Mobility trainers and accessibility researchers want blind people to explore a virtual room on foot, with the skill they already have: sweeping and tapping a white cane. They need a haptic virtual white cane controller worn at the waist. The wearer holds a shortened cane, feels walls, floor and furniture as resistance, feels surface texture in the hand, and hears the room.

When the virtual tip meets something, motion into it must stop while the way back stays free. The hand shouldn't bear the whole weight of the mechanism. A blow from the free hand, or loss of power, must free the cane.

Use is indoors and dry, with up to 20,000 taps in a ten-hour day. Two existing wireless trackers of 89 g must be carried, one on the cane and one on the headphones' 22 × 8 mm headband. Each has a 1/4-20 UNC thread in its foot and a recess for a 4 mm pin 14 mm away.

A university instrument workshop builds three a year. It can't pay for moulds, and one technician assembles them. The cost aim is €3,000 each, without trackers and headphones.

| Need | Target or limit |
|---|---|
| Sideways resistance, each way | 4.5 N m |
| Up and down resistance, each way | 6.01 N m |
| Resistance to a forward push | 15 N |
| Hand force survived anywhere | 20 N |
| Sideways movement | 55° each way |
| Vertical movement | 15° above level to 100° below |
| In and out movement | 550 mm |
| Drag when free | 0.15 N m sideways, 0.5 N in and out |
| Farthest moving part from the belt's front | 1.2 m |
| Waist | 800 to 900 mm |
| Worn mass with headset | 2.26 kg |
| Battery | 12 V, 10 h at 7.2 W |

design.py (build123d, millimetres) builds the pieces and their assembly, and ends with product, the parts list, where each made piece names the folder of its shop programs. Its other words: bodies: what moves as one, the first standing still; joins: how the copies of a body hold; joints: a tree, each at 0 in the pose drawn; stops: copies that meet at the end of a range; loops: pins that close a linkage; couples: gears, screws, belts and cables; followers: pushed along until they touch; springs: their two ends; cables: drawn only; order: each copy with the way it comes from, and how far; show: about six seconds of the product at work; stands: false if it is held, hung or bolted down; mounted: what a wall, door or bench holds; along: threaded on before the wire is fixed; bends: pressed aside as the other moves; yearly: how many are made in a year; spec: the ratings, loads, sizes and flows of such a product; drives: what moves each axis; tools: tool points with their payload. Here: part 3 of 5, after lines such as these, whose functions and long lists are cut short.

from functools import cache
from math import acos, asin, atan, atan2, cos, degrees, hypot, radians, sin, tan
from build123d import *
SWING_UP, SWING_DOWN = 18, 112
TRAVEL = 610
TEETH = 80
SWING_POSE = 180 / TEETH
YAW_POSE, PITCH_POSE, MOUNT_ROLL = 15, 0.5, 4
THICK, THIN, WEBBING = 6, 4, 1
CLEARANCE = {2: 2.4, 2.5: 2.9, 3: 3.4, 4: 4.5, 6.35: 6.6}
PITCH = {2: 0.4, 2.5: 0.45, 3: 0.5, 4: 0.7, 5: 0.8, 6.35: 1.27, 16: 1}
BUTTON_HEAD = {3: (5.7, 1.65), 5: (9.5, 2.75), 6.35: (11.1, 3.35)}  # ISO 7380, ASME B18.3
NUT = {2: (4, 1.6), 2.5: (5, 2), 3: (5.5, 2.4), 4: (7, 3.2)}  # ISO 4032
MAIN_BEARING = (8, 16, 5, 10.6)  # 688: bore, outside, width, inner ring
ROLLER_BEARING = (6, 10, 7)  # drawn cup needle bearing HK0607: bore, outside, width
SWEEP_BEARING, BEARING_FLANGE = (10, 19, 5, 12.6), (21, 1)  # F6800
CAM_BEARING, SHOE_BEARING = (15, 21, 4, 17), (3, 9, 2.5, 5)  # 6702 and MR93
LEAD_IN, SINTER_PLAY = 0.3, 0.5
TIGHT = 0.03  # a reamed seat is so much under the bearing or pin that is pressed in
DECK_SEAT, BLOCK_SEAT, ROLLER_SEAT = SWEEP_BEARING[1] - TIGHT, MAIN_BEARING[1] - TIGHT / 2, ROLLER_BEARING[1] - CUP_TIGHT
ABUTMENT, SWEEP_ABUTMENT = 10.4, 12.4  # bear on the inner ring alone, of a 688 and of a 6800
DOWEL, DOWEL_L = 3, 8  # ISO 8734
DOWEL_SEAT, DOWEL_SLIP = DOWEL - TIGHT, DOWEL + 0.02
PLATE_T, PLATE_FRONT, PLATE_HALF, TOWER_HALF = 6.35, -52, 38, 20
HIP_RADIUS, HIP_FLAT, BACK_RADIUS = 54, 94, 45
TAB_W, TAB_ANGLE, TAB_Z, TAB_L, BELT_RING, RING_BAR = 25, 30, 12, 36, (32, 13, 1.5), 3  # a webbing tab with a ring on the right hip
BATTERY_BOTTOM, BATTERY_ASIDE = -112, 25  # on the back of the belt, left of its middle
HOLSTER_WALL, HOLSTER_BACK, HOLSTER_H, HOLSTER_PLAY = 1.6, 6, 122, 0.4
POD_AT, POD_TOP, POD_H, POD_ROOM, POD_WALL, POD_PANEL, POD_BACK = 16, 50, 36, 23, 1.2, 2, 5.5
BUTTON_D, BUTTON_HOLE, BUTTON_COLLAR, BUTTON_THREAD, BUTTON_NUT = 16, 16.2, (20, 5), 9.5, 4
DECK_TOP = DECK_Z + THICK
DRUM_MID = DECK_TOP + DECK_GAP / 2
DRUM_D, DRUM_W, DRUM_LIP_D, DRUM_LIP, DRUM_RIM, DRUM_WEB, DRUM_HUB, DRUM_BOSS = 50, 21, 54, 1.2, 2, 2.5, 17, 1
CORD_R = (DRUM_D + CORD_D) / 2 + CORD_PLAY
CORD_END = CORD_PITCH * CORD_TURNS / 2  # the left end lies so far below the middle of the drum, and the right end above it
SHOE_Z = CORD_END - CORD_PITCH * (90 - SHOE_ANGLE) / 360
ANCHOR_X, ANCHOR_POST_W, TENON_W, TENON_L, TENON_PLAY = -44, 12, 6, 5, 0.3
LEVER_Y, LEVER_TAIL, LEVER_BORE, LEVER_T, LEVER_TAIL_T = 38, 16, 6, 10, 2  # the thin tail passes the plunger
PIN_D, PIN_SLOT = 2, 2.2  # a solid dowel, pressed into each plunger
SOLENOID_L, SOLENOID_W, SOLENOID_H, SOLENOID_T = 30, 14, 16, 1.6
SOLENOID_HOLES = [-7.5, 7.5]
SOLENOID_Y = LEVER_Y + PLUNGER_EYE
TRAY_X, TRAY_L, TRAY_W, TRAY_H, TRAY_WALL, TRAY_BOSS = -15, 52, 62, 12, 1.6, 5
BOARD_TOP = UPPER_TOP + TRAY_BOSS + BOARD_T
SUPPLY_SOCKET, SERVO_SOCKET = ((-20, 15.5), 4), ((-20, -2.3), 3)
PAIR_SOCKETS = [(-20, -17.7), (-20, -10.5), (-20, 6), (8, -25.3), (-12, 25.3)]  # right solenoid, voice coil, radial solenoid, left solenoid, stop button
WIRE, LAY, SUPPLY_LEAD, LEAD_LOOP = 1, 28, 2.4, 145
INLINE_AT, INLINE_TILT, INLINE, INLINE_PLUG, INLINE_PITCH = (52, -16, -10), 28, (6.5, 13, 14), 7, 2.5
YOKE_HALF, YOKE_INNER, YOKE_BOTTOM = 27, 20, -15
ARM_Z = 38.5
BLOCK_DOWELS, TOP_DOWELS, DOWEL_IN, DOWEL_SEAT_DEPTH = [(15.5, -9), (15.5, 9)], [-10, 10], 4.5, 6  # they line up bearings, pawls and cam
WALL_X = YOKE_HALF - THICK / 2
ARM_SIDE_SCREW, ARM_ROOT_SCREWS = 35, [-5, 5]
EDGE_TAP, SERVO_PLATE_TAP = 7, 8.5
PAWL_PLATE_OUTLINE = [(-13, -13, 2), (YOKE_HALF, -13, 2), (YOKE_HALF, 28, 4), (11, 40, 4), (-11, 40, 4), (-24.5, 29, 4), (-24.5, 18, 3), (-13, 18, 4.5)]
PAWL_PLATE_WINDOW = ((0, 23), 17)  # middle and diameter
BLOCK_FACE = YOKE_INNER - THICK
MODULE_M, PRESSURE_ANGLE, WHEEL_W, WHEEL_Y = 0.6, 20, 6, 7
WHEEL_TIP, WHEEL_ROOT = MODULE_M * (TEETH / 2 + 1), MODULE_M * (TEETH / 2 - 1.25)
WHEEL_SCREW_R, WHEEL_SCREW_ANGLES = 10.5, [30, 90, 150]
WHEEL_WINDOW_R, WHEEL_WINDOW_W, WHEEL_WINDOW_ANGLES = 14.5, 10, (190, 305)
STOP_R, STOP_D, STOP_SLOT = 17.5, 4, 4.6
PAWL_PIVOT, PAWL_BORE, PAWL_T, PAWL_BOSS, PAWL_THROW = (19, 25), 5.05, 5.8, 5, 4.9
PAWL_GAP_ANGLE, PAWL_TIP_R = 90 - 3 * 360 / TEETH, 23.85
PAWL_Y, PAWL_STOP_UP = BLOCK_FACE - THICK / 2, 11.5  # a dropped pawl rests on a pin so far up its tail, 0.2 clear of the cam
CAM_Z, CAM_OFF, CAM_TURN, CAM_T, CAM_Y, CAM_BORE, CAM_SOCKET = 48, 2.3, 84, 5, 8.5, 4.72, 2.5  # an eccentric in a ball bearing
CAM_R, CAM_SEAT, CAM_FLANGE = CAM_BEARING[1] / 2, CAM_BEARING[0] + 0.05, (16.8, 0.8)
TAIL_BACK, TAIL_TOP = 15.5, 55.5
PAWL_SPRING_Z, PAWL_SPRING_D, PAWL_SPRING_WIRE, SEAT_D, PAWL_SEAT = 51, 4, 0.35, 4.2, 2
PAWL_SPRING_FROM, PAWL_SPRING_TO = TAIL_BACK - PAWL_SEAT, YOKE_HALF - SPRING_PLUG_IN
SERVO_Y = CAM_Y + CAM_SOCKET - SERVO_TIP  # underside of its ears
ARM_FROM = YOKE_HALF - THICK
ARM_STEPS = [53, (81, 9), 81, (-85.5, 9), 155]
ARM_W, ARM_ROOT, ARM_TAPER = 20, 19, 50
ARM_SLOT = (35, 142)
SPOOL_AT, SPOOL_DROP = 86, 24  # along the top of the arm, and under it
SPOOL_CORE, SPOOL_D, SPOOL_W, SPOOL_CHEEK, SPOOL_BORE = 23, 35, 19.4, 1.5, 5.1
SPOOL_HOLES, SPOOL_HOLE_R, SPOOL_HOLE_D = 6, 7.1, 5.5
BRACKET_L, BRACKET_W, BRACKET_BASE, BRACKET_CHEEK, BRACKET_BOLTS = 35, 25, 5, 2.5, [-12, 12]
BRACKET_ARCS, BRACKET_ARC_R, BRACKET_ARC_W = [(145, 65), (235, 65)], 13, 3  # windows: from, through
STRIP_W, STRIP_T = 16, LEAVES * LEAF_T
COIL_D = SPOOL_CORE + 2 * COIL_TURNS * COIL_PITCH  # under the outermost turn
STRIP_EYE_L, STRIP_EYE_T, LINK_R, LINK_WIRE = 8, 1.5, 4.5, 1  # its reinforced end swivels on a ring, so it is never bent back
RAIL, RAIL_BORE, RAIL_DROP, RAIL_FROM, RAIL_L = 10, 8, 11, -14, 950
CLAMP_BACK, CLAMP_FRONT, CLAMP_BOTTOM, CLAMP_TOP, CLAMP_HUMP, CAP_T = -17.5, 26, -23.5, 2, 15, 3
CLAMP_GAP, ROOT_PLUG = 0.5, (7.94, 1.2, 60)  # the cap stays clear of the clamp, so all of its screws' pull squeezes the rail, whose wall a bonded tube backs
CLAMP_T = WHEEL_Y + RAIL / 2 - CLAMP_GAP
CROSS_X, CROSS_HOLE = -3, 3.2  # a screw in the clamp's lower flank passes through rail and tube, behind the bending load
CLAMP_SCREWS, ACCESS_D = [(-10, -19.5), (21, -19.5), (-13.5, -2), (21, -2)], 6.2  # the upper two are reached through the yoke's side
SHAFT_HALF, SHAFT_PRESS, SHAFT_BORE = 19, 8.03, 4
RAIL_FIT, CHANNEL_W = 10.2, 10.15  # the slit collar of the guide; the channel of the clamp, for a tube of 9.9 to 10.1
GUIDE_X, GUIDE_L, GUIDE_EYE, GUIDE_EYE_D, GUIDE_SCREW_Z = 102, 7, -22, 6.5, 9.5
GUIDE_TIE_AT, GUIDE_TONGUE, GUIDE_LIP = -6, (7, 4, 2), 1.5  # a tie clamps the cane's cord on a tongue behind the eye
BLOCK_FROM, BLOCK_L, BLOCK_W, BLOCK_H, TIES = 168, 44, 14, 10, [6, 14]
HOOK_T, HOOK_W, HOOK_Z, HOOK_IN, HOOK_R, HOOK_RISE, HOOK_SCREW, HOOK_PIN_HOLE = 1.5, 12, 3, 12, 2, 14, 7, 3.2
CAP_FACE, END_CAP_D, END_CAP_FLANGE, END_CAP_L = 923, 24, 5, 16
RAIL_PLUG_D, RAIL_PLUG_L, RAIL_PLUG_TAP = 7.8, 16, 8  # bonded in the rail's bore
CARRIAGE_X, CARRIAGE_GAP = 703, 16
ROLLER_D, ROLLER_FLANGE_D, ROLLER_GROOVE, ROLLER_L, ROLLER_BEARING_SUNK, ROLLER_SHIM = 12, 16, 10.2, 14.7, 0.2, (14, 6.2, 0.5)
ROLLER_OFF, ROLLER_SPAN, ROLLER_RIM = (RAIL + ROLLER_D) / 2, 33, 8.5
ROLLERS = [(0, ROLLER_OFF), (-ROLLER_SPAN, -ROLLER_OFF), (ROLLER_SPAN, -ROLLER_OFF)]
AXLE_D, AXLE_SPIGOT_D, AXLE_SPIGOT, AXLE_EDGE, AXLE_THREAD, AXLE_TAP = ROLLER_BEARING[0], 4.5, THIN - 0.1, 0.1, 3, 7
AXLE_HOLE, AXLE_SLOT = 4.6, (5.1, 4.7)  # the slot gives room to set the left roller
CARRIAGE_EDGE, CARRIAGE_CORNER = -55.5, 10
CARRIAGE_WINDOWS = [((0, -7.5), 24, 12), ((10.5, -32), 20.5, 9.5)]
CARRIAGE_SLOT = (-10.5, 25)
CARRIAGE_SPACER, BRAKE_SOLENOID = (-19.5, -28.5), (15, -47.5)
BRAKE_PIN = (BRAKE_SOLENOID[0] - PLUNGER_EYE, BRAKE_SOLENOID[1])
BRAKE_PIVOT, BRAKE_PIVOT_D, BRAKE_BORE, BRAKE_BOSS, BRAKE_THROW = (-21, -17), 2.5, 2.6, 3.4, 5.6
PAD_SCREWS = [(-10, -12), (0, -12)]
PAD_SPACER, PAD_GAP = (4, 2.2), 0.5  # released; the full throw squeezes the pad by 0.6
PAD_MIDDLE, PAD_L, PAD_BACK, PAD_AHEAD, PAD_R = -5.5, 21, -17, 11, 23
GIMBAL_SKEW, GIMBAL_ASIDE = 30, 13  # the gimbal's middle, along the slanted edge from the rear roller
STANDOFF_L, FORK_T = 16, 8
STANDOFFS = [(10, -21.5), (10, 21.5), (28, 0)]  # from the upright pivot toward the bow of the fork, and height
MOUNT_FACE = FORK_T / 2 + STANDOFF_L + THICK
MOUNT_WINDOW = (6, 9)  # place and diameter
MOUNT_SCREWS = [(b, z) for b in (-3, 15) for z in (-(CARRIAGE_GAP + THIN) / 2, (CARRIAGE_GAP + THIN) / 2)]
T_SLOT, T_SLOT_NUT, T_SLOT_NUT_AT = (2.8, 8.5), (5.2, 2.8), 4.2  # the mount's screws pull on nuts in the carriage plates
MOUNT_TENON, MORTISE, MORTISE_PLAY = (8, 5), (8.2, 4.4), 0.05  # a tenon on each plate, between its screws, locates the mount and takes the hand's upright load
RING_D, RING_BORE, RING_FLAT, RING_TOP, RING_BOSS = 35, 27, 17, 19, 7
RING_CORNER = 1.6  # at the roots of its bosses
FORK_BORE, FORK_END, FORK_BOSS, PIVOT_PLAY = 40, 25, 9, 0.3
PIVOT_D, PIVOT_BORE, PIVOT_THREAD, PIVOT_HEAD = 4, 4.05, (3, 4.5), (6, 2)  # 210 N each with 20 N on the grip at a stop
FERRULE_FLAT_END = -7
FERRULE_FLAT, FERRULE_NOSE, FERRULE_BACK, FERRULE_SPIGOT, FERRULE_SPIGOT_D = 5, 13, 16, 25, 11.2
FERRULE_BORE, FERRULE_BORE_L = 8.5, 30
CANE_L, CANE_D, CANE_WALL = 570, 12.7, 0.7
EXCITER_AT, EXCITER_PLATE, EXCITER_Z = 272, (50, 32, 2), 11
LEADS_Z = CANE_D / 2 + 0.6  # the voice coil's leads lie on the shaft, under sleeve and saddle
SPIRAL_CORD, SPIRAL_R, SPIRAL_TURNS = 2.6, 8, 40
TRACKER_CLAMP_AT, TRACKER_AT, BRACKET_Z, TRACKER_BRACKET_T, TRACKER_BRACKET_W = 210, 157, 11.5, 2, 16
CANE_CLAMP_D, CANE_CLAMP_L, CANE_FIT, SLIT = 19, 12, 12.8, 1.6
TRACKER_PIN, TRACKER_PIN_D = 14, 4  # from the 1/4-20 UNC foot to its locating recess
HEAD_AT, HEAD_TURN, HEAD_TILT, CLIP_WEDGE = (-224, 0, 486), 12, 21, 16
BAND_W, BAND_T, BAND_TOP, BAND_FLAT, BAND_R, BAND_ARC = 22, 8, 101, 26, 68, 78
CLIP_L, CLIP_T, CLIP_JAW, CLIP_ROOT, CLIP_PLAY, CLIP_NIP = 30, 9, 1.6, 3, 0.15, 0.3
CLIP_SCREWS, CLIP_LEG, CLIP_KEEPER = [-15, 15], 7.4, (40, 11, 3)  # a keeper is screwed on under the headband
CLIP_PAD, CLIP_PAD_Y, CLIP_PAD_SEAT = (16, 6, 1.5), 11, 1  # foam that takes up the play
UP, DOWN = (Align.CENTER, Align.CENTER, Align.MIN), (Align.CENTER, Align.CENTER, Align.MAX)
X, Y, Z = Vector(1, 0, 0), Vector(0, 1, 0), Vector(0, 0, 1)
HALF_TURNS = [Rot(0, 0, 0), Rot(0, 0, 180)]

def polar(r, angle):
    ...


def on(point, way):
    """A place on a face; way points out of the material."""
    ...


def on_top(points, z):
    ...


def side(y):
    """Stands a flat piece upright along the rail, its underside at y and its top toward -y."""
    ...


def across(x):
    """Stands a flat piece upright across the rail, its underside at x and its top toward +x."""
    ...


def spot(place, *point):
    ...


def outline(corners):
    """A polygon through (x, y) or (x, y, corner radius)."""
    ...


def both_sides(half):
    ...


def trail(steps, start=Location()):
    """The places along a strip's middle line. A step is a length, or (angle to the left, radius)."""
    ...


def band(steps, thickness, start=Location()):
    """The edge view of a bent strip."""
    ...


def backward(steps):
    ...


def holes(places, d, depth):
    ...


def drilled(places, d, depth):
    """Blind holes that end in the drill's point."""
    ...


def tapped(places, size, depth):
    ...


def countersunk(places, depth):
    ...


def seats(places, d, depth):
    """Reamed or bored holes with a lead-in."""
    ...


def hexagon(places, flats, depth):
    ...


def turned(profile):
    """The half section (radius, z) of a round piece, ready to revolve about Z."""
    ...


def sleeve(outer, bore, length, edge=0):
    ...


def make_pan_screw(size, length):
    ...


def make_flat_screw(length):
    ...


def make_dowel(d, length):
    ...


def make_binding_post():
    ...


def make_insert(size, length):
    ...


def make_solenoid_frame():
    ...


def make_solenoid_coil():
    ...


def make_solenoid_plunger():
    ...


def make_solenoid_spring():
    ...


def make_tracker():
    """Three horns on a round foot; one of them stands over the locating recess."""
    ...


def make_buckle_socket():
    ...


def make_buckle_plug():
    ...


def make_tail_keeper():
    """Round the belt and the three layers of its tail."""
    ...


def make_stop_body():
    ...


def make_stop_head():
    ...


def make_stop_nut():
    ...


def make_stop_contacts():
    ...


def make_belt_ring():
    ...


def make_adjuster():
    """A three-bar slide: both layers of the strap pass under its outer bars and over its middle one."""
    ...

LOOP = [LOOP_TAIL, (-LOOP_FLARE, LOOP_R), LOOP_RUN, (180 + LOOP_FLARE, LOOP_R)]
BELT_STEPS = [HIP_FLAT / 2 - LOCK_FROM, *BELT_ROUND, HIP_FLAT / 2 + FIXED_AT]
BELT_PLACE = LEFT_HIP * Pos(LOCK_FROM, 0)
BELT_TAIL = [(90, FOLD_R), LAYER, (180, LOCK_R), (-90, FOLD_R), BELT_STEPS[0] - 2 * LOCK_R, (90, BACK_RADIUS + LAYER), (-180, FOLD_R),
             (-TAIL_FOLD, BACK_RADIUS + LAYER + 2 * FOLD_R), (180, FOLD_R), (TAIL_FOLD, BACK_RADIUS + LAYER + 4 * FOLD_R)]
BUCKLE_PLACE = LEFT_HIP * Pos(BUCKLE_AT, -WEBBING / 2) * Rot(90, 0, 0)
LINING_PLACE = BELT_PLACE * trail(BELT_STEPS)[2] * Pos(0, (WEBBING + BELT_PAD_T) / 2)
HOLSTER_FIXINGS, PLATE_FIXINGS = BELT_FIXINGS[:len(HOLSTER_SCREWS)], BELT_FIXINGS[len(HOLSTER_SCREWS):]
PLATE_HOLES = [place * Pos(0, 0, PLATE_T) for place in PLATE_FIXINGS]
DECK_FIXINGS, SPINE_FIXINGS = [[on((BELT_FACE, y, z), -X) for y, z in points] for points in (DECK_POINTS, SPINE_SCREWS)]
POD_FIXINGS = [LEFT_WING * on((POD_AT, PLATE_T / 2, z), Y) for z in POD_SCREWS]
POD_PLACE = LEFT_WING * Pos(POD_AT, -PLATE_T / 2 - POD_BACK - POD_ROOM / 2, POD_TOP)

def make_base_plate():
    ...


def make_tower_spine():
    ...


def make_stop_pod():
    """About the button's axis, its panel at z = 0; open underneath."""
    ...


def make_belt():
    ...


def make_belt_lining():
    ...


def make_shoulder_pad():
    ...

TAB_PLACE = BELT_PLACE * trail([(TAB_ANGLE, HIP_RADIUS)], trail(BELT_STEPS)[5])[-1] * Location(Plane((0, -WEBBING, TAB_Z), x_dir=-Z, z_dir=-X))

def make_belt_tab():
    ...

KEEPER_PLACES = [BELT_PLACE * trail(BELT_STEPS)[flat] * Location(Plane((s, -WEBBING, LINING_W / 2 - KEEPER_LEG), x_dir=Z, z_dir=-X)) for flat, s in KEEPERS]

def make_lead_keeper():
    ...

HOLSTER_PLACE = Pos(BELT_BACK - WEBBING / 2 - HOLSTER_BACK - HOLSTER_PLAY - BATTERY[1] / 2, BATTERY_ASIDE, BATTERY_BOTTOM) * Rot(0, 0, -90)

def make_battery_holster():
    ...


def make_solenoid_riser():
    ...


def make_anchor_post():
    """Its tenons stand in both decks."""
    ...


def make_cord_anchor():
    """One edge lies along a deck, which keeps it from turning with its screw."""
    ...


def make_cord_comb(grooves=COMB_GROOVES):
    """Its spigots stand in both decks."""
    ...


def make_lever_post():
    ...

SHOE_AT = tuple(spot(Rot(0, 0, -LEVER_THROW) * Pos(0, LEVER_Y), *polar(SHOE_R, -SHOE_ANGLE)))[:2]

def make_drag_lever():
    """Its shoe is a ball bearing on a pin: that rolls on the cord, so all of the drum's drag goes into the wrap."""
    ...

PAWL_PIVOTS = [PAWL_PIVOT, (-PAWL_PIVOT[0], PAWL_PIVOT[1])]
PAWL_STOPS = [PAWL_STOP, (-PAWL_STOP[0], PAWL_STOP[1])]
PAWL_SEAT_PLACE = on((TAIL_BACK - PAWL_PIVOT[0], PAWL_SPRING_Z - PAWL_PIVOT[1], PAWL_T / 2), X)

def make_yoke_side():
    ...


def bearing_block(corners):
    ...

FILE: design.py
def make_pawl_plate():
    with BuildPart() as plate:
        bearing_block(PAWL_PLATE_OUTLINE)
        holes(on_top(PAWL_PIVOTS, THICK), 4, THICK)
        seats([Pos(STOP_R, 0, THICK)], STOP_D - TIGHT, THICK)
        seats(on_top(PAWL_STOPS, THICK), DOWEL_SEAT, THICK)
        holes([Pos(*PAWL_PLATE_WINDOW[0], THICK)], PAWL_PLATE_WINDOW[1], THICK)
    return plate.part


def make_pawl():
    """Drawn lifted, about its pivot. The nose is laid out in a tooth gap, then turned back by the throw."""
    gap = Rot(0, 0, -PAWL_THROW) * Pos(-PAWL_PIVOT[0], -PAWL_PIVOT[1]) * Rot(0, 0, PAWL_GAP_ANGLE - 90) * Pos(0, PAWL_TIP_R)
    nose = [(*tuple(spot(gap, s, r))[:2], *radius) for s, r, *radius in [(-1.8, 4, 1.6), (-0.33, 0), (-0.1, 0), (2.4, 2.8, 1.7)]]
    face, back, top = CAM_R - PAWL_PIVOT[0], TAIL_BACK - PAWL_PIVOT[0], TAIL_TOP - PAWL_PIVOT[1]
    with BuildPart() as pawl:
        with BuildSketch():
            add(outline([*nose, (PAWL_BOSS, -8.5, 4.5), (PAWL_BOSS, 3, 5), (back, 14, 8), (back, top, 1), (face, top, 1), (face, 5.5, 2)]))
        extrude(amount=PAWL_T)
        holes([Pos(0, 0, PAWL_T)], PAWL_BORE, PAWL_T)
        drilled([PAWL_SEAT_PLACE], SEAT_D, PAWL_SEAT)
    return pawl.part


def make_pawl_spring():
    return sleeve(PAWL_SPRING_D, PAWL_SPRING_D - 2 * PAWL_SPRING_WIRE, PAWL_SPRING_TO - PAWL_SPRING_FROM)


def make_cam():
    """Pointing up, the eccentric holds both pawls clear; turned toward one of them, it lets the other drop into the wheel."""
    with BuildPart() as cam:
        with Locations((0, CAM_OFF)):
            Cylinder(CAM_FLANGE[0] / 2, CAM_FLANGE[1], align=UP)
            Cylinder(CAM_SEAT / 2, CAM_T, align=UP)
        holes([Pos(0, 0, CAM_T)], CAM_BORE, CAM_SOCKET)  # pressed over the servo's 21-tooth spline
        holes([Pos(0, 0, CAM_T)], CLEARANCE[2], CAM_T)
    return cam.part


ARM_PLACE = side(0) * Pos(ARM_FROM, ARM_Z)
ARM_EDGE_HOLES = [on((ARM_SIDE_SCREW - ARM_FROM, 0, way * YOKE_INNER), way * Z) for way in (-1, 1)]
ARM_ROOT_HOLES = [on((WALL_X - ARM_FROM, -THICK / 2, z), -Y) for z in ARM_ROOT_SCREWS]
ARM_ROOT_OUTLINE = both_sides([(0, YOKE_INNER), (ARM_ROOT, YOKE_INNER), (ARM_TAPER, ARM_W / 2)])
ARM_TIP_R = 6


def make_spring_arm():
    top = trail(ARM_STEPS)[-2]
    with BuildPart() as arm:
        extrude(band(ARM_STEPS, THICK), amount=ARM_W / 2, both=True)
        extrude(Plane.XZ * outline(ARM_ROOT_OUTLINE), amount=THICK / 2, both=True)
        fillet([arm.edges().sort_by_distance(spot(top, ARM_STEPS[-1], 0, z))[0] for z in (-ARM_W / 2, ARM_W / 2)], ARM_TIP_R)
        with BuildSketch(Plane(top * Rot(90, 0, 0))):
            with Locations((sum(ARM_SLOT) / 2, 0)):
                SlotCenterToCenter(ARM_SLOT[1] - ARM_SLOT[0], CLEARANCE[4])
        extrude(amount=THICK, both=True, mode=Mode.SUBTRACT)
        holes(ARM_ROOT_HOLES, CLEARANCE[3], THICK)
        tapped(ARM_EDGE_HOLES, 3, EDGE_TAP)
    return arm.part


def make_spool_bracket():
    with BuildPart() as bracket:
        with BuildSketch(Plane.XZ):
            Rectangle(BRACKET_L, SPOOL_DROP, align=(Align.CENTER, Align.MAX))
            with Locations((0, -SPOOL_DROP)):
                Circle(BRACKET_L / 2)
                for begin_at, through in BRACKET_ARCS:
                    SlotArc(Edge.make_circle(BRACKET_ARC_R, start_angle=begin_at, end_angle=begin_at + through), BRACKET_ARC_W, mode=Mode.SUBTRACT)
            with Locations((2, -10)):
                SlotOverall(13, 5.5, rotation=-15, mode=Mode.SUBTRACT)
        extrude(amount=BRACKET_W / 2, both=True)
        with Locations((0, 0, -BRACKET_BASE)):
            Box(BRACKET_L, BRACKET_W - 2 * BRACKET_CHEEK, 2 * SPOOL_DROP, align=DOWN, mode=Mode.SUBTRACT)
        holes([on((0, -BRACKET_W / 2, -SPOOL_DROP), -Y)], 5.2, BRACKET_W)
        holes(on_top([(x, 0) for x in BRACKET_BOLTS], 0), CLEARANCE[4], BRACKET_BASE)
        hexagon([Pos(x, 0, -BRACKET_BASE + 1.5) for x in BRACKET_BOLTS], NUT[4][0] + 0.3, 1.5)
    return bracket.part


SPOOL_PROFILE = [(SPOOL_BORE / 2, 0), (SPOOL_D / 2, 0), (SPOOL_D / 2, SPOOL_CHEEK), (SPOOL_CORE / 2, SPOOL_CHEEK), (SPOOL_CORE / 2, SPOOL_W - SPOOL_CHEEK),
                 (SPOOL_D / 2, SPOOL_W - SPOOL_CHEEK), (SPOOL_D / 2, SPOOL_W), (SPOOL_BORE / 2, SPOOL_W)]
SPOOL_WINDOWS = [polar(SPOOL_HOLE_R, 360 * k / SPOOL_HOLES) for k in range(SPOOL_HOLES)]


def make_spool():
    with BuildPart() as spool:
        revolve(turned(SPOOL_PROFILE), Axis.Z)
        holes(on_top(SPOOL_WINDOWS, SPOOL_W), SPOOL_HOLE_D, SPOOL_W)
    return spool.part


# ================================================================ rail
WHEEL_SCREWS = [polar(WHEEL_SCREW_R, turn) for turn in WHEEL_SCREW_ANGLES]
WHEEL_BOSS = BLOCK_FACE - WHEEL_Y - WHEEL_W
SHAFT_COLLAR = WHEEL_Y - CLAMP_T
CROSS_THREAD, CLAMP_FLANK = on((CROSS_X, CLAMP_BOTTOM, WHEEL_Y), -Y), -RAIL_DROP - CHANNEL_W / 2 - CLAMP_BOTTOM
PLUG_CROSS_HOLE = on((0, ROOT_PLUG[0] / 2, CROSS_X - RAIL_FROM), Y)
SHAFT_PROFILE = [(0, -SHAFT_HALF), (3.6, -SHAFT_HALF), (4, 0.4 - SHAFT_HALF), (4, -BLOCK_FACE), (ABUTMENT / 2, -BLOCK_FACE), (ABUTMENT / 2, SHAFT_COLLAR), (SHAFT_PRESS / 2, SHAFT_COLLAR),
                 (SHAFT_PRESS / 2, WHEEL_Y - 0.5), (4, WHEEL_Y), (4, SHAFT_HALF - 0.4), (3.6, SHAFT_HALF), (0, SHAFT_HALF)]


def flank(r):
    """Half the angle of an involute tooth at radius r."""
    involute = lambda a: tan(a) - a
    base = MODULE_M * TEETH / 2 * cos(radians(PRESSURE_ANGLE))
    return 90 / TEETH + degrees(involute(radians(PRESSURE_ANGLE)) - involute(acos(base / r)))


def stop_slot():
    with BuildSketch() as slot:
        play = degrees((STOP_SLOT - STOP_D - 0.1) / 2 / STOP_R)
        SlotArc(CenterArc((0, 0), STOP_R, play - SWING_UP, SWING_UP + SWING_DOWN - 2 * play), STOP_SLOT)
    return slot.sketch


def wheel_window():
    with BuildSketch() as window:
        SlotArc(CenterArc((0, 0), WHEEL_WINDOW_R, WHEEL_WINDOW_ANGLES[0], WHEEL_WINDOW_ANGLES[1] - WHEEL_WINDOW_ANGLES[0]), WHEEL_WINDOW_W)
    return window.sketch


def make_ratchet_wheel():
    with BuildPart() as wheel:
        with BuildSketch():
            with BuildLine():
                for k in range(TEETH):
                    turn, radii = 360 * k / TEETH, (WHEEL_ROOT, MODULE_M * TEETH / 2, WHEEL_TIP)
                    for way in (-1, 1):
                        ThreePointArc(*[polar(r, turn + way * flank(r)) for r in radii])
                    Line(polar(WHEEL_TIP, turn - flank(WHEEL_TIP)), polar(WHEEL_TIP, turn + flank(WHEEL_TIP)))
                    Line(polar(WHEEL_ROOT, turn + flank(WHEEL_ROOT)), polar(WHEEL_ROOT, turn + 360 / TEETH - flank(WHEEL_ROOT)))
            make_face()
            add([stop_slot(), wheel_window()], mode=Mode.SUBTRACT)
        extrude(amount=WHEEL_W)
        Cylinder(ABUTMENT / 2, WHEEL_BOSS, align=DOWN)
        holes([Pos(0, 0, WHEEL_W)], MAIN_BEARING[0], WHEEL_W + WHEEL_BOSS)
        countersunk([on((x, y, 0), -Z) for x, y in WHEEL_SCREWS], WHEEL_W)
    return wheel.part


def make_swing_shaft():
    with BuildPart() as shaft:
        revolve(turned(SHAFT_PROFILE), Axis.Z)
        holes([Pos(0, 0, SHAFT_HALF)], SHAFT_BORE, 2 * SHAFT_HALF)
    return shaft.part


def clamp_outline():
    return outline([(RAIL_FROM - 1, CLAMP_BOTTOM, 4), (CLAMP_FRONT, CLAMP_BOTTOM, 4), (CLAMP_FRONT, CLAMP_TOP, 3), (CLAMP_HUMP, CLAMP_TOP, 4.5), (CLAMP_HUMP - 3, CLAMP_HUMP, 9),
                    (RAIL_FROM, CLAMP_HUMP, 11), (CLAMP_BACK, -2, 10)])


def make_rail_clamp():
    with BuildPart() as clamp:
        extrude(clamp_outline(), amount=CLAMP_T)
        with Locations((0, -RAIL_DROP, CLAMP_T)):
            Box(4 * CLAMP_FRONT, CHANNEL_W, RAIL - CLAMP_GAP, align=DOWN, mode=Mode.SUBTRACT)
        seats([Pos(0, 0, CLAMP_T)], MAIN_BEARING[0], CLAMP_T)
        holes(on_top(CLAMP_SCREWS + WHEEL_SCREWS, CLAMP_T), 3, CLAMP_T)
        holes([CROSS_THREAD], 3, CLAMP_FLANK)
    return clamp.part


def make_clamp_cap():
    with BuildPart() as cap:
        with BuildSketch():
            add(outline([(RAIL_FROM - 1, CLAMP_BOTTOM - 1, 4), (CLAMP_FRONT, CLAMP_BOTTOM - 1, 4), (CLAMP_FRONT, CLAMP_TOP + 1, 3), (5.6, CLAMP_TOP + 1, 1), (5.6, -5.6, 5), (-5.6, -5.6, 5), (-5.6, CLAMP_TOP + 1, 1), (CLAMP_BACK - 1, CLAMP_TOP + 1, 3)]))
        extrude(amount=CAP_T)
        holes(on_top(CLAMP_SCREWS, CAP_T), CLEARANCE[3], CAP_T)
    return cap.part


def make_rail():
    with BuildPart() as rail:
        with BuildSketch(Plane.YZ):
            RectangleRounded(RAIL, RAIL, 0.5)
            Circle(RAIL_BORE / 2, mode=Mode.SUBTRACT)
        extrude(amount=RAIL_L)
        holes([Pos(CROSS_X - RAIL_FROM, 0, RAIL / 2)], CROSS_HOLE, RAIL)  # drilled in line with the hole of the bonded tube
    return rail.part


GUIDE_FLOOR = GUIDE_EYE - GUIDE_EYE_D / 2 + 0.7  # the top of the tongue


def make_cable_guide():
    length, width, thick = GUIDE_TONGUE
    with BuildPart() as guide:
        with BuildSketch(Plane.YZ):
            RectangleRounded(RAIL + 5, RAIL + 5, 2)
            add(outline([(-4, 0), (4, 0), (4, GUIDE_SCREW_Z + 4, 1), (-4, GUIDE_SCREW_Z + 4, 1)]))
            Rectangle(4, -GUIDE_EYE, align=(Align.CENTER, Align.MAX))
            with Locations((0, GUIDE_EYE)):
                Circle(GUIDE_EYE_D / 2 + 2)
                Circle(GUIDE_EYE_D / 2, mode=Mode.SUBTRACT)
            Rectangle(RAIL_FIT, RAIL_FIT, mode=Mode.SUBTRACT)
            with Locations((0, GUIDE_EYE)):  # the cord is pushed in from the side
                Rectangle(GUIDE_EYE_D, SPIRAL_CORD - 0.2, align=(Align.MIN, Align.CENTER), mode=Mode.SUBTRACT)
            Rectangle(SLIT, 20, align=(Align.CENTER, Align.MIN), mode=Mode.SUBTRACT)
        extrude(amount=GUIDE_L / 2, both=True)
        with Locations((GUIDE_L / 2, 0, GUIDE_FLOOR)):
            Box(GUIDE_L + length, width, thick, align=(Align.MAX, Align.CENTER, Align.MAX))
            with Locations((-GUIDE_L - length, 0)):  # a lip keeps the tie on
                Box(GUIDE_LIP, width, thick + GUIDE_LIP, align=(Align.MIN, Align.CENTER, Align.MAX))
        for way in (-1, 1):
            with Locations(on((0, way * 4, GUIDE_SCREW_Z + 0.7), way * Y)):
                Cylinder(2.6, 5, align=UP, mode=Mode.SUBTRACT)
        holes([on((0, -4, GUIDE_SCREW_Z + 0.7), -Y)], CLEARANCE[2], 8)
    return guide.part


def make_spring_block():
    with BuildPart() as block:
        Box(BLOCK_L, BLOCK_W, BLOCK_H, align=(Align.MIN, Align.CENTER, Align.MIN))
        fillet(block.edges().filter_by(Axis.Y).group_by(Axis.Z)[-1], 3)
        with BuildSketch(*[Plane.YZ.offset(x) for x in TIES]):  # grooves for the ties
            Rectangle(BLOCK_W + 2, BLOCK_H + 1, align=(Align.CENTER, Align.MIN))
            Rectangle(BLOCK_W - 2, BLOCK_H - 1, align=(Align.CENTER, Align.MIN), mode=Mode.SUBTRACT)
        extrude(amount=2, both=True, mode=Mode.SUBTRACT)
        with Locations((BLOCK_L, 0, HOOK_Z - SINTER_PLAY)):
            Box(HOOK_IN + SINTER_PLAY, BLOCK_W, HOOK_T + SINTER_PLAY, align=(Align.MAX, Align.CENTER, Align.MIN), mode=Mode.SUBTRACT)
        holes([Pos(BLOCK_L - HOOK_SCREW, 0, BLOCK_H)], 4, BLOCK_H - HOOK_Z)
        holes([Pos(BLOCK_L - HOOK_SCREW, 0, BLOCK_H)], HOOK_PIN_HOLE, BLOCK_H)
    return block.part


def carriage_reach(half):
    """How far the carriage's plates stand out, fore or aft, within so much of the rail's middle."""
    return ROLLER_SPAN + (ROLLER_RIM ** 2 - (ROLLER_OFF - half) ** 2) ** 0.5


CARRIAGE_OUT = CAP_FACE - carriage_reach(((END_CAP_D / 2) ** 2 - (CARRIAGE_GAP / 2) ** 2) ** 0.5)
HOOK_FRONT = CARRIAGE_OUT - TRAVEL - carriage_reach(HOOK_W / 2)
HOOK_FROM = BLOCK_FROM + BLOCK_L - HOOK_IN
HOOK_STEPS = [HOOK_FRONT - HOOK_FROM - HOOK_R - HOOK_T, (90, HOOK_R + HOOK_T / 2), HOOK_RISE]
HOOK_EYE = HOOK_RISE - 4


def make_strip_hook():
    with BuildPart() as hook:
        extrude(band(HOOK_STEPS, HOOK_T), amount=HOOK_W / 2, both=True)
        holes([on((HOOK_IN - HOOK_SCREW, HOOK_T / 2, 0), Y)], HOOK_PIN_HOLE, HOOK_T)
        holes([trail(HOOK_STEPS)[-2] * on((HOOK_EYE, HOOK_T / 2, 0), Y)], CLEARANCE[2], HOOK_T)
    return hook.part


def make_end_cap():
    with BuildPart() as cap:
        revolve(turned([(0, 0), (END_CAP_D / 2, 0), (END_CAP_D / 2, END_CAP_FLANGE, 2), (9.5, END_CAP_L - 4, 4), (6, END_CAP_L, 2), (0, END_CAP_L)]), Axis.Z)
        Box(RAIL + SINTER_PLAY, RAIL + SINTER_PLAY, RAIL_FROM + RAIL_L - CAP_FACE, align=UP, mode=Mode.SUBTRACT)
        countersunk([Pos(0, 0, END_CAP_L)], END_CAP_L)
    return cap.part


RAIL_PLUG_PROFILE = [(0, 0), (RAIL_PLUG_D / 2 - 0.5, 0), (RAIL_PLUG_D / 2, 0.5), (RAIL_PLUG_D / 2, RAIL_PLUG_L), (0, RAIL_PLUG_L)]


def make_root_plug():
    with BuildPart() as plug:
        add(sleeve(ROOT_PLUG[0], ROOT_PLUG[0] - 2 * ROOT_PLUG[1], ROOT_PLUG[2]))
        holes([PLUG_CROSS_HOLE], CROSS_HOLE, ROOT_PLUG[0])
    return plug.part


def make_rail_plug():
    with BuildPart() as plug:
        revolve(turned(RAIL_PLUG_PROFILE), Axis.Z)
        tapped([Pos(0, 0, RAIL_PLUG_L)], 3, RAIL_PLUG_TAP)
    return plug.part


# ================================================================ carriage and radial brake
SKEW = Vector(*polar(1, GIMBAL_SKEW))
GIMBAL = Vector(*ROLLERS[1]) - SKEW * (MOUNT_FACE + ROLLER_RIM) + Vector(*polar(GIMBAL_ASIDE, GIMBAL_SKEW - 90))
FORK_PLANE = Location(Plane(GIMBAL, x_dir=SKEW.cross(Z), z_dir=SKEW))  # x toward the fork's bow, y down, z toward the carriage
T_SLOTS = [Pos(*tuple(spot(FORK_PLANE, b, 0, MOUNT_FACE))[:2]) * Rot(0, 0, GIMBAL_SKEW - 90) for b, z in MOUNT_SCREWS if z > 0]  # y points into the plate
TENON_PLACE = Pos((T_SLOTS[0].position + T_SLOTS[1].position) / 2) * Rot(0, 0, GIMBAL_SKEW - 90)
ADJUST_PLACE = on((0, ROLLER_OFF + ROLLER_RIM, THIN / 2), Y)


def make_carriage_plate():
    slope = degrees(atan2(2 * ROLLER_OFF, ROLLER_SPAN))
    with BuildPart() as plate:
        with BuildSketch():
            with BuildLine():
                front = CenterArc(ROLLERS[2], ROLLER_RIM, 0, 90 - slope)
                apex = CenterArc(ROLLERS[0], ROLLER_RIM, 90 - slope, 2 * slope)
                rear = CenterArc(ROLLERS[1], ROLLER_RIM, 90 + slope, 90 - slope + GIMBAL_SKEW)
                Line(front @ 1, apex @ 0)
                Line(apex @ 1, rear @ 0)
                toe = (rear @ 1).X + ((rear @ 1).Y - CARRIAGE_EDGE) * tan(radians(GIMBAL_SKEW))
                FilletPolyline(rear @ 1, (toe, CARRIAGE_EDGE), (ROLLER_SPAN - 1, CARRIAGE_EDGE), ((front @ 0).X, -32), front @ 0, radius=CARRIAGE_CORNER)
            make_face()
            for middle, a, b in CARRIAGE_WINDOWS:
                with Locations(middle):
                    Ellipse(a, b, mode=Mode.SUBTRACT)
            with Locations((sum(CARRIAGE_SLOT) / 2, BRAKE_SOLENOID[1])):
                RectangleRounded(CARRIAGE_SLOT[1] - CARRIAGE_SLOT[0], THIN, 1, mode=Mode.SUBTRACT)
            with Locations(ROLLERS[0]):
                SlotOverall(*AXLE_SLOT, rotation=90, mode=Mode.SUBTRACT)
            with Locations(TENON_PLACE):
                RectangleRounded(MOUNT_TENON[0], 2 * MOUNT_TENON[1], 1)
            with Locations(*T_SLOTS):
                RectangleRounded(T_SLOT[0], 2 * T_SLOT[1], 0.6, mode=Mode.SUBTRACT)
                with Locations((0, T_SLOT_NUT_AT)):
                    Rectangle(*T_SLOT_NUT, align=(Align.CENTER, Align.MIN), mode=Mode.SUBTRACT)
        extrude(amount=THIN)
        holes(on_top([*ROLLERS[1:], CARRIAGE_SPACER], THIN), AXLE_HOLE, THIN)
        holes(on_top([BRAKE_PIVOT], THIN), BRAKE_PIVOT_D - TIGHT, THIN)
        holes([ADJUST_PLACE], 2, ROLLER_RIM)
    return plate.part


ROLLER_CHEEK = (ROLLER_L - ROLLER_GROOVE) / 2
ROLLER_PROFILE = [(ROLLER_SEAT / 2, 0), (ROLLER_FLANGE_D / 2, 0), (ROLLER_FLANGE_D / 2, ROLLER_CHEEK), (ROLLER_D / 2, ROLLER_CHEEK), (ROLLER_D / 2, ROLLER_L - ROLLER_CHEEK),
                  (ROLLER_FLANGE_D / 2, ROLLER_L - ROLLER_CHEEK), (ROLLER_FLANGE_D / 2, ROLLER_L), (ROLLER_SEAT / 2, ROLLER_L)]
AXLE_L = CARRIAGE_GAP + 2 * AXLE_SPIGOT
AXLE_END = [(0, 0), (AXLE_SPIGOT_D / 2 - LEAD_IN, 0), (AXLE_SPIGOT_D / 2, LEAD_IN), (AXLE_SPIGOT_D / 2, AXLE_SPIGOT), (AXLE_D / 2 - AXLE_EDGE, AXLE_SPIGOT), (AXLE_D / 2, AXLE_SPIGOT + AXLE_EDGE)]
AXLE_PROFILE = AXLE_END + [(r, AXLE_L - z) for r, z in AXLE_END[::-1]]


def make_roller():
    with BuildPart() as roller:
        revolve(turned(ROLLER_PROFILE), Axis.Z)
        seats([on((0, 0, 0), -Z), Pos(0, 0, ROLLER_L)], ROLLER_SEAT, ROLLER_L / 2)
    return roller.part


def make_carriage_axle():
    with BuildPart() as axle:
        revolve(turned(AXLE_PROFILE), Axis.Z)
        holes([Pos(0, 0, AXLE_L)], AXLE_THREAD - PITCH[AXLE_THREAD], AXLE_L)
        holes([on((0, 0, 0), -Z), Pos(0, 0, AXLE_L)], AXLE_THREAD, AXLE_TAP)
    return axle.part


def make_brake_arm():
    """In the carriage's coordinates, released. Its tail passes in front of the spacer, well clear of the mount's nuts."""
    x, y = BRAKE_PIVOT
    boss = [(-17, y + BRAKE_BOSS, 2.2), (x - BRAKE_BOSS, y + BRAKE_BOSS, 3), (x - BRAKE_BOSS, y - BRAKE_BOSS, 3), (-16, -22, 3)]
    with BuildPart() as arm:
        with BuildSketch():
            add(outline([(-17, -7.3, 3.5), *boss, (-16, -44, 8), (BRAKE_PIN[0] - 3.2, BRAKE_PIN[1] - 5, 2.5), (BRAKE_PIN[0] + 3.6, BRAKE_PIN[1] - 5, 2.5),
                         (BRAKE_PIN[0] + 3.6, -44, 4), (-11, -33, 5), (-4, -21, 6), (9, -19, 4), (9, -9.8, 4)]))
            with Locations((BRAKE_PIN[0], BRAKE_PIN[1] - 0.7)):
                SlotCenterToCenter(3, PIN_SLOT, rotation=90, mode=Mode.SUBTRACT)
        extrude(amount=THIN)
        holes(on_top([BRAKE_PIVOT], THIN), BRAKE_BORE, THIN)
        holes(on_top(PAD_SCREWS, THIN), CLEARANCE[2], THIN)
    return arm.part

def make_brake_pad():
    """Its face is an arc, so that it meets the rail at one place however it wears."""
    with BuildPart() as pad:
        with BuildSketch() as shape:
            with Locations((BRAKE_PIVOT[0] + PAD_AHEAD, -RAIL / 2 - PAD_GAP - PAD_R)):
                Circle(PAD_R)
            with Locations((PAD_MIDDLE, PAD_BACK)):
                Rectangle(PAD_L, -PAD_BACK, align=(Align.CENTER, Align.MIN), mode=Mode.INTERSECT)
            fillet(shape.vertices().filter_by(lambda v: abs(v.X - PAD_MIDDLE) > PAD_L / 2 - 1), 2)
        extrude(amount=THICK)
        holes(on_top(PAD_SCREWS, THICK), PAD_SPACER[0], THICK)
    return pad.part


# ================================================================ gimbal and cane
def make_gimbal_mount():
    with BuildPart() as mount:
        with BuildSketch():
            add(outline(both_sides([(-7.5, 14, 4), (6, 26.5, 4), (14, 26.5, 4), (33, 4, 4)])))
            with Locations(*[(MOUNT_WINDOW[0], way * ((CARRIAGE_GAP + MORTISE[1]) / 2 - MORTISE_PLAY)) for way in (-1, 1)]):
                Rectangle(*MORTISE, mode=Mode.SUBTRACT)
        extrude(amount=THICK)
        holes(on_top(STANDOFFS, THICK), CLEARANCE[3], THICK)
        holes(on_top(MOUNT_SCREWS, THICK), CLEARANCE[2.5], THICK)
        holes([Pos(MOUNT_WINDOW[0], 0, THICK)], MOUNT_WINDOW[1], THICK)
    return mount.part


FORK_PIVOTS = [on((0, way * (FORK_END - PIVOT_PLAY), FORK_T / 2), way * Y) for way in (-1, 1)]
RING_UPRIGHT = [on((0, way * RING_TOP, THICK / 2), way * Y) for way in (-1, 1)]
RING_LEVEL = [on((way * (RING_FLAT - PIVOT_PLAY), 0, THICK / 2), way * X) for way in (-1, 1)]
FERRULE_PIVOT = on((FERRULE_FLAT, 0, 0), X)
FERRULE_PROFILE = [(0, -FERRULE_BACK - FERRULE_SPIGOT), (FERRULE_SPIGOT_D / 2 - 0.5, -FERRULE_BACK - FERRULE_SPIGOT), (FERRULE_SPIGOT_D / 2, 0.5 - FERRULE_BACK - FERRULE_SPIGOT),
                   (FERRULE_SPIGOT_D / 2, -FERRULE_BACK), (CANE_D / 2, -FERRULE_BACK), (CANE_D / 2, FERRULE_NOSE - 1), (CANE_D / 2 - 1, FERRULE_NOSE), (0, FERRULE_NOSE)]


def make_gimbal_fork():
    end, half = FORK_END - PIVOT_PLAY, FORK_BOSS / 2
    with BuildPart() as fork:
        with BuildSketch():
            add(outline(both_sides([(-half, end, 1), (half, end, 2), (7, 27.5, 2), (17, 26.5, 10), (33, 8, 14)])))
            Circle(FORK_BORE / 2, mode=Mode.SUBTRACT)
            for way in (-1, 1):  # the bosses that bear on the ring
                add(outline([(-half, way * (RING_TOP + PIVOT_PLAY)), (half + 1, way * (RING_TOP + PIVOT_PLAY)), (half + 1, way * (end - 1.5)), (-half, way * (end - 1.5))]))
        extrude(amount=FORK_T)
        holes(on_top(STANDOFFS, FORK_T), CLEARANCE[3], FORK_T)
        seats(FORK_PIVOTS, PIVOT_BORE, FORK_END - RING_TOP)
    return fork.part


def make_gimbal_ring():
    with BuildPart() as ring:
        with BuildSketch() as shape:
            Circle(RING_D / 2)
            Rectangle(2 * (RING_FLAT - PIVOT_PLAY), RING_D + 1, mode=Mode.INTERSECT)
            add(outline(both_sides([(-RING_BORE / 2, RING_BORE / 2 - 4), (-RING_BOSS / 2, RING_TOP, 2), (RING_BOSS / 2, RING_TOP, 2), (RING_BORE / 2, RING_BORE / 2 - 4)])))  # seats of the upright pivots
            Circle(RING_BORE / 2, mode=Mode.SUBTRACT)
            for way in (-1, 1):  # the bosses that centre the ferrule
                inner, outer = way * (FERRULE_FLAT + PIVOT_PLAY), way * (RING_BORE / 2 + 1)
                add(outline([(inner, -RING_BOSS / 2, 1), (outer, -RING_BOSS / 2), (outer, RING_BOSS / 2), (inner, RING_BOSS / 2, 1)]))
            fillet(shape.vertices().filter_by(lambda v: abs(abs(v.Y) - RING_BOSS / 2) < 0.01 and abs(Vector(v).length - RING_BORE / 2) < 0.01), RING_CORNER)
        extrude(amount=THICK)
        holes(RING_UPRIGHT, PIVOT_THREAD[0], RING_TOP - RING_BORE / 2 + 1)
        seats(RING_LEVEL, PIVOT_BORE, RING_FLAT - FERRULE_FLAT)
    return ring.part


def make_ferrule():
    with BuildPart() as ferrule:
        revolve(turned(FERRULE_PROFILE), Axis.Z)
        for way in (-1, 1):
            with Locations((way * (FERRULE_FLAT + 1), 0, FERRULE_FLAT_END)):
                Box(2, CANE_D, FERRULE_NOSE - FERRULE_FLAT_END, align=UP, mode=Mode.SUBTRACT)
        holes([FERRULE_PIVOT], PIVOT_THREAD[0], 2 * FERRULE_FLAT)
        drilled([on((0, 0, -FERRULE_BACK - FERRULE_SPIGOT), -Z)], FERRULE_BORE, FERRULE_BORE_L)
    return ferrule.part


def make_cane_shaft():
    return sleeve(CANE_D, CANE_D - 2 * CANE_WALL, CANE_L - FERRULE_BACK)


SADDLE_SCREW = Vector(0, -11.5, -6.6)


def make_exciter_saddle():
    length, width, thick = EXCITER_PLATE
    with BuildPart() as saddle:
        with BuildSketch(Plane.YZ):
            Circle(CANE_CLAMP_D / 2)
            add(outline([(SADDLE_SCREW.Y - 4.5, SADDLE_SCREW.Z, 1), (0, SADDLE_SCREW.Z), (7, 0), (7, EXCITER_Z - 1), (SADDLE_SCREW.Y - 4.5, EXCITER_Z - 1)]))
            Circle(CANE_FIT / 2, mode=Mode.SUBTRACT)
            Rectangle(20, SLIT, align=(Align.MAX, Align.CENTER), mode=Mode.SUBTRACT)
        extrude(amount=CANE_CLAMP_L / 2, both=True)
        with BuildSketch(Plane.XY.offset(EXCITER_Z - thick)):
            RectangleRounded(length, width + 1, 5)
        extrude(amount=thick)
        holes([on((CANE_CLAMP_L / 2, 0, LEADS_Z), X)], 2.8 * WIRE, CANE_CLAMP_L)
        holes([Pos(0, SADDLE_SCREW.Y, EXCITER_Z)], CLEARANCE[3], 2 * EXCITER_Z)
        holes([Pos(0, SADDLE_SCREW.Y, EXCITER_Z)], 4, 6)
    return saddle.part


TRACKER_PINCH = Vector(0, -4, -10.5)


def make_tracker_clamp():
    lip = TRACKER_BRACKET_W / 2 + 0.15
    with BuildPart() as clamp:
        with BuildSketch(Plane.YZ):
            Circle(CANE_CLAMP_D / 2)
            add(outline([(-6, 0), (6, 0), (lip + 1.6, BRACKET_Z - 3), (lip + 1.6, BRACKET_Z + 1.5), (lip, BRACKET_Z + 1.5), (lip, BRACKET_Z),
                         (-lip, BRACKET_Z), (-lip, BRACKET_Z + 1.5), (-lip - 1.6, BRACKET_Z + 1.5), (-lip - 1.6, BRACKET_Z - 3)]))
            add(outline([(TRACKER_PINCH.Y, 0), (TRACKER_PINCH.Y, TRACKER_PINCH.Z - 4, 1), (-TRACKER_PINCH.Y, TRACKER_PINCH.Z - 4, 1), (-TRACKER_PINCH.Y, 0)]))
            Circle(CANE_FIT / 2, mode=Mode.SUBTRACT)
            Rectangle(SLIT, 20, align=(Align.CENTER, Align.MAX), mode=Mode.SUBTRACT)
        extrude(amount=CANE_CLAMP_L / 2, both=True)
        for way in (-1, 1):
            with Locations(on((0, way * TRACKER_PINCH.Y, TRACKER_PINCH.Z), -way * Y)):
                Cylinder(3.4, 5, align=UP, mode=Mode.SUBTRACT)
        holes([on(TRACKER_PINCH, -Y)], CLEARANCE[3], 8)
        holes([Pos(0, 0, BRACKET_Z)], 5, BRACKET_Z)
    return clamp.part


BRACKET_KNOB = TRACKER_AT - TRACKER_CLAMP_AT


def make_tracker_bracket():
    with BuildPart() as bracket:
        extrude(outline(both_sides([(BRACKET_KNOB - 9, TRACKER_BRACKET_W / 2, 4), (12, TRACKER_BRACKET_W / 2, 7)])), amount=TRACKER_BRACKET_T)
        for x, d in ((BRACKET_KNOB, CLEARANCE[4]), (0, CLEARANCE[6.35]), (-TRACKER_PIN, TRACKER_PIN_D - TIGHT)):
            holes([Pos(x, 0, TRACKER_BRACKET_T)], d, TRACKER_BRACKET_T)
    return bracket.part


CLIP_SEAT = Pos(0, 0, CLIP_T) * Rot(0, -CLIP_WEDGE, 0) * Rot(0, 0, 180)


def make_head_clip():
    jaw, under = BAND_W / 2 + CLIP_PLAY, CLIP_NIP - BAND_T
    with BuildPart() as clip:
        seat = [(p.X, p.Z) for p in (spot(CLIP_SEAT, -18), spot(CLIP_SEAT, 14))]
        cheek = [(jaw, 0), (jaw, under), (jaw + CLIP_JAW, under), (jaw + CLIP_JAW, CLIP_ROOT)]
        extrude(Plane.XZ * outline([*cheek, *seat, *[(-x, z) for x, z in cheek[::-1]]]), amount=CLIP_L / 2, both=True)
        with BuildSketch(Plane.XY.offset(under)):  # the legs that the keeper is screwed to
            SlotCenterToCenter(CLIP_SCREWS[1] - CLIP_SCREWS[0], CLIP_LEG)
            Rectangle(2 * jaw + CLIP_JAW, CLIP_L, mode=Mode.SUBTRACT)
        extrude(amount=CLIP_ROOT - under)
        holes([on((x, 0, under), -Z) for x in CLIP_SCREWS], 4, 6)
        with Locations((0, -CLIP_PAD_Y), (0, CLIP_PAD_Y)):
            Box(CLIP_PAD[0] + SINTER_PLAY, CLIP_PAD[1] + SINTER_PLAY, CLIP_PAD_SEAT, align=UP, mode=Mode.SUBTRACT)
        holes([CLIP_SEAT], CLEARANCE[6.35], CLIP_T)
        holes([CLIP_SEAT * Pos(0, 0, -TRACKER_BRACKET_T - 1)], BUTTON_HEAD[6.35][0] + 1, CLIP_T)
        with Locations(CLIP_SEAT * Pos(-TRACKER_PIN, 0)):
            Cylinder(1.95, 3.5, align=UP)
    return clip.part


def make_clip_keeper():
    with BuildPart() as keeper:
        with BuildSketch():
            SlotOverall(*CLIP_KEEPER[:2])
        extrude(amount=CLIP_KEEPER[2])
        countersunk([on((x, 0, 0), -Z) for x in CLIP_SCREWS], CLIP_KEEPER[2])
    return keeper.part


# ================================================================ where the links stand
WAIST = Pos(0, 0, HOLSTER_WALL - BATTERY_BOTTOM)  # the holster is the lowest piece
SWUNG = WAIST * Rot(0, SWING_POSE, 0)
RAIL_LINE = SWUNG * Pos(0, 0, -RAIL_DROP)
CARRIAGE = RAIL_LINE * Pos(CARRIAGE_X, 0, 0)
FORK = CARRIAGE * FORK_PLANE
STANDOFF_TIE = FORK * Pos(*STANDOFFS[1], (FORK_T + STANDOFF_L) / 2)
RING = CARRIAGE * Pos(GIMBAL) * Rot(0, 0, YAW_POSE)
CANE = RING * Rot(0, PITCH_POSE, 0)
EXCITER = CANE * Rot(MOUNT_ROLL, 0, 0) * Pos(-EXCITER_AT, 0, 0)
TRACKER_CLAMP = CANE * Rot(MOUNT_ROLL, 0, 0) * Pos(-TRACKER_CLAMP_AT, 0, 0)
TRACKER_BRACKET = TRACKER_CLAMP * Pos(-BRACKET_KNOB, 0, BRACKET_Z)
HEAD = WAIST * Pos(*HEAD_AT) * Rot(0, 0, HEAD_TURN) * Rot(0, HEAD_TILT, 0)
CLIP = HEAD * Pos(0, 0, BAND_TOP + BAND_T / 2)
BOARD = WAIST * Pos(TRAY_X, 0, BOARD_TOP)
ARM = WAIST * ARM_PLACE
SPOOL_BRACKET = ARM * trail(ARM_STEPS)[-2] * Pos(SPOOL_AT, -THICK / 2) * Rot(-90, 0, 0)
SPOOL = SPOOL_BRACKET * Pos(0, 0, -SPOOL_DROP)
SPRING_BLOCK = RAIL_LINE * Pos(BLOCK_FROM, 0, RAIL / 2)
HOOK = RAIL_LINE * side(0) * Pos(HOOK_FROM, RAIL / 2 + HOOK_Z + HOOK_T / 2)
HOOK_LEG = HOOK * trail(HOOK_STEPS)[-2] * Pos(HOOK_EYE, 0) * Rot(90, 0, 0)  # z points forward
SERVO = WAIST * Location(Plane((0, SERVO_Y, CAM_Z), x_dir=Z, z_dir=Y))
CAM = WAIST * side(CAM_Y + CAM_T) * Pos(0, CAM_Z)
CAM_RING = CAM * Pos(0, CAM_OFF, CAM_FLANGE[1])
POD = WAIST * POD_PLACE
INLINE_PLACE = RAIL_LINE * Pos(*INLINE_AT) * Rot(0, INLINE_TILT, 0)
BATTERY_PLACE = WAIST * HOLSTER_PLACE
# The left half of the capstan brake is the right half turned over about the middle of the drum
CAPSTAN_SIDES = [WAIST * Pos(0, 0, DRUM_MID) * Rot(turn, 0, 0) for turn in (0, 180)]
LEVERS = [place * Pos(0, -LEVER_Y, -LEVER_T / 2) for place in CAPSTAN_SIDES]
SHOES = [place * Pos(*SHOE_AT, LEVER_T / 2 + SHOE_Z - SHOE_BEARING[2] / 2) for place in LEVERS]
DRAW_SCREWS = [place * on((ANCHOR_X - THIN / 2, -CORD_R, CORD_END), -X) for place in CAPSTAN_SIDES]
SOLENOIDS = [*[WAIST * Pos(-LEVER_TAIL, way * SOLENOID_Y, DECK_TOP + THIN) * Rot(0, 0, -90 * way) for way in (-1, 1)],
             CARRIAGE * Pos(*BRAKE_SOLENOID, -CARRIAGE_GAP / 2) * Rot(0, 0, 180)]
PAWLS = [WAIST * Pos(0, PAWL_Y, 0) * turn * side(PAWL_T / 2) * Pos(*PAWL_PIVOT) for turn in HALF_TURNS]
PAWL_SPRINGS = [WAIST * on((way * PAWL_SPRING_FROM, PAWL_Y, PAWL_SPRING_Z), way * X) for way in (1, -1)]
SWEEP_BEARINGS = [WAIST * Pos(0, 0, DRUM_MID) * Rot(turn, 0, 0) * Pos(0, 0, -(DRUM_W + DRUM_BOSS) / 2 - SWEEP_BEARING[2]) for turn in (0, 180)]
SWING_BEARINGS = [WAIST * on((0, way * BLOCK_FACE, 0), way * Y) for way in (-1, 1)]
ROLLER_BEARINGS = [CARRIAGE * Pos(x, y, way * ((ROLLER_L - ROLLER_BEARING[2]) / 2 - ROLLER_BEARING_SUNK)) for x, y in ROLLERS for way in (-1, 1)]
AXLES = [CARRIAGE * Pos(x, y, 0) for x, y in [*ROLLERS, CARRIAGE_SPACER]]
AXLE_FIXINGS = [place * Rot(turn, 0, 0) * Pos(0, 0, CARRIAGE_GAP / 2 + THIN) for turn in (180, 0) for place in AXLES]
BRAKE = CARRIAGE * Pos(*BRAKE_PIVOT)
GUIDE_CORD = RAIL_LINE * Pos(GUIDE_X, 0, GUIDE_FLOOR + SPIRAL_CORD / 2)
CARRIAGE_SIDES = [-CARRIAGE_GAP / 2 - THIN, CARRIAGE_GAP / 2]
SOCKETS = [BOARD * Pos(*at) * Rot(0, 0, 90 * (at[0] != SERVO_SOCKET[0][0])) for at in PAIR_SOCKETS]
CARRIAGE_SOLENOID_FIXINGS = [*[on((x, 0, -THIN), -Z) for x in SOLENOID_HOLES], Pos(0, 0, SOLENOID_H + THIN)]
LINK_REACH = ((LINK_R - LINK_WIRE / 2) ** 2 - (HOOK_T / 2) ** 2) ** 0.5 + CLEARANCE[2] / 2  # from the ring's middle to that of an eye that it pulls on
LINK = HOOK_LEG * Pos(LINK_REACH, 0, 0) * Rot(90, 0, 0)
TO_LINK = LINK.position - SPOOL.position
STRIP_START = SPOOL.position + TO_LINK.normalized().rotate(Axis.Y, -degrees(acos(COIL_D / 2 / TO_LINK.length))) * (COIL_D / 2 + STRIP_T / 2)
STRIP_END = LINK.position + (STRIP_START - LINK.position).normalized() * (LINK_REACH + STRIP_EYE_L / 2)
STRIP = Location(Plane(STRIP_END, x_dir=Y.cross(STRIP_START - STRIP_END), z_dir=STRIP_START - STRIP_END))
COIL = Location(Plane(SPOOL.position, x_dir=STRIP_START - SPOOL.position, z_dir=(STRIP_START - SPOOL.position).cross(STRIP_START - STRIP_END)))


def side_screws(points):
    return [WAIST * on((x, way * (YOKE_INNER + THIN), z), way * Y) for way in (-1, 1) for x, z in points]


def side_dowels(points):
    return [WAIST * on((x, way * (YOKE_INNER - DOWEL_IN), z), way * Y) for way in (-1, 1) for x, z in points]


if __name__ == "__main__":
    side_plate, riser, lever, pawl, tracker = make_yoke_side(), make_solenoid_riser(), make_drag_lever(), make_pawl(), make_tracker()
    frame, coil, plunger, return_spring = make_solenoid_frame(), make_solenoid_coil(), make_solenoid_plunger(), make_solenoid_spring()
    carriage_plate, roller, axle, brake_arm, pad, adjuster = make_carriage_plate(), make_roller(), make_carriage_axle(), make_brake_arm(), make_shoulder_pad(), make_adjuster()
    m3x10, m3x12, dowel = make_pan_screw(3, 10), make_pan_screw(3, 12), make_dowel(DOWEL, DOWEL_L)
    comb, post, anchor_post, anchor = make_cord_comb(), make_lever_post(), make_anchor_post(), make_cord_anchor()
    assembly = Compound(children=[
        WAIST * make_base_plate(),  # Base plate-1
        WAIST * across(PLATE_FRONT) * make_tower_spine(),  # Tower spine-1
        *[WAIST * place * make_flat_screw(10) for place in SPINE_FIXINGS],  # Spine screw
        WAIST * BELT_PLACE * trail(backward(BELT_TAIL))[-1].inverse() * make_belt(),  # Belt-1
        WAIST * LINING_PLACE * make_belt_lining(),  # Belt lining-1
        *[WAIST * place * make_pan_screw(4, 6) for place in PLATE_HOLES],  # Belt screw
        *[WAIST * place * Pos(0, 0, -WEBBING) * make_binding_post() for place in PLATE_FIXINGS],  # Binding post
        WAIST * BUCKLE_PLACE * make_buckle_socket(),  # Buckle socket-1
        WAIST * BUCKLE_PLACE * make_buckle_plug(),  # Buckle plug-1
        WAIST * trail([BELT_STEPS[0], (45, BACK_RADIUS)], BELT_PLACE)[-1] * make_tail_keeper(),  # Tail keeper-1
        POD * make_stop_pod(),  # Stop pod-1
        *[WAIST * place * Pos(0, 0, -PLATE_T) * make_insert(3, 4) for place in POD_FIXINGS],  # Pod insert
        *[WAIST * place * make_flat_screw(10) for place in POD_FIXINGS],  # Pod screw
        POD * make_stop_body(),  # Stop button body-1
        POD * make_stop_head(),  # Stop button head-1
        POD * Pos(0, 0, -POD_PANEL - BUTTON_NUT) * make_stop_nut(),  # Stop button nut-1
        POD * make_stop_contacts(),  # Stop button contacts-1
        WAIST * TAB_PLACE * trail(LOOP)[-1].inverse() * make_belt_tab(),  # Belt tab-1
        WAIST * TAB_PLACE * Pos(RING_BAR - BELT_RING[1] / 2, WEBBING / 2) * Rot(-90, 0, 0) * Rot(0, 0, 90) * make_belt_ring(),  # Belt ring-1
        *[WAIST * place * make_lead_keeper() for place in KEEPER_PLACES],  # Lead keeper
        BATTERY_PLACE * make_battery_holster(),  # Battery holster-1
        *[WAIST * place * Rot(180, 0, 0) * make_insert(3, 4) for place in HOLSTER_FIXINGS],  # Holster insert
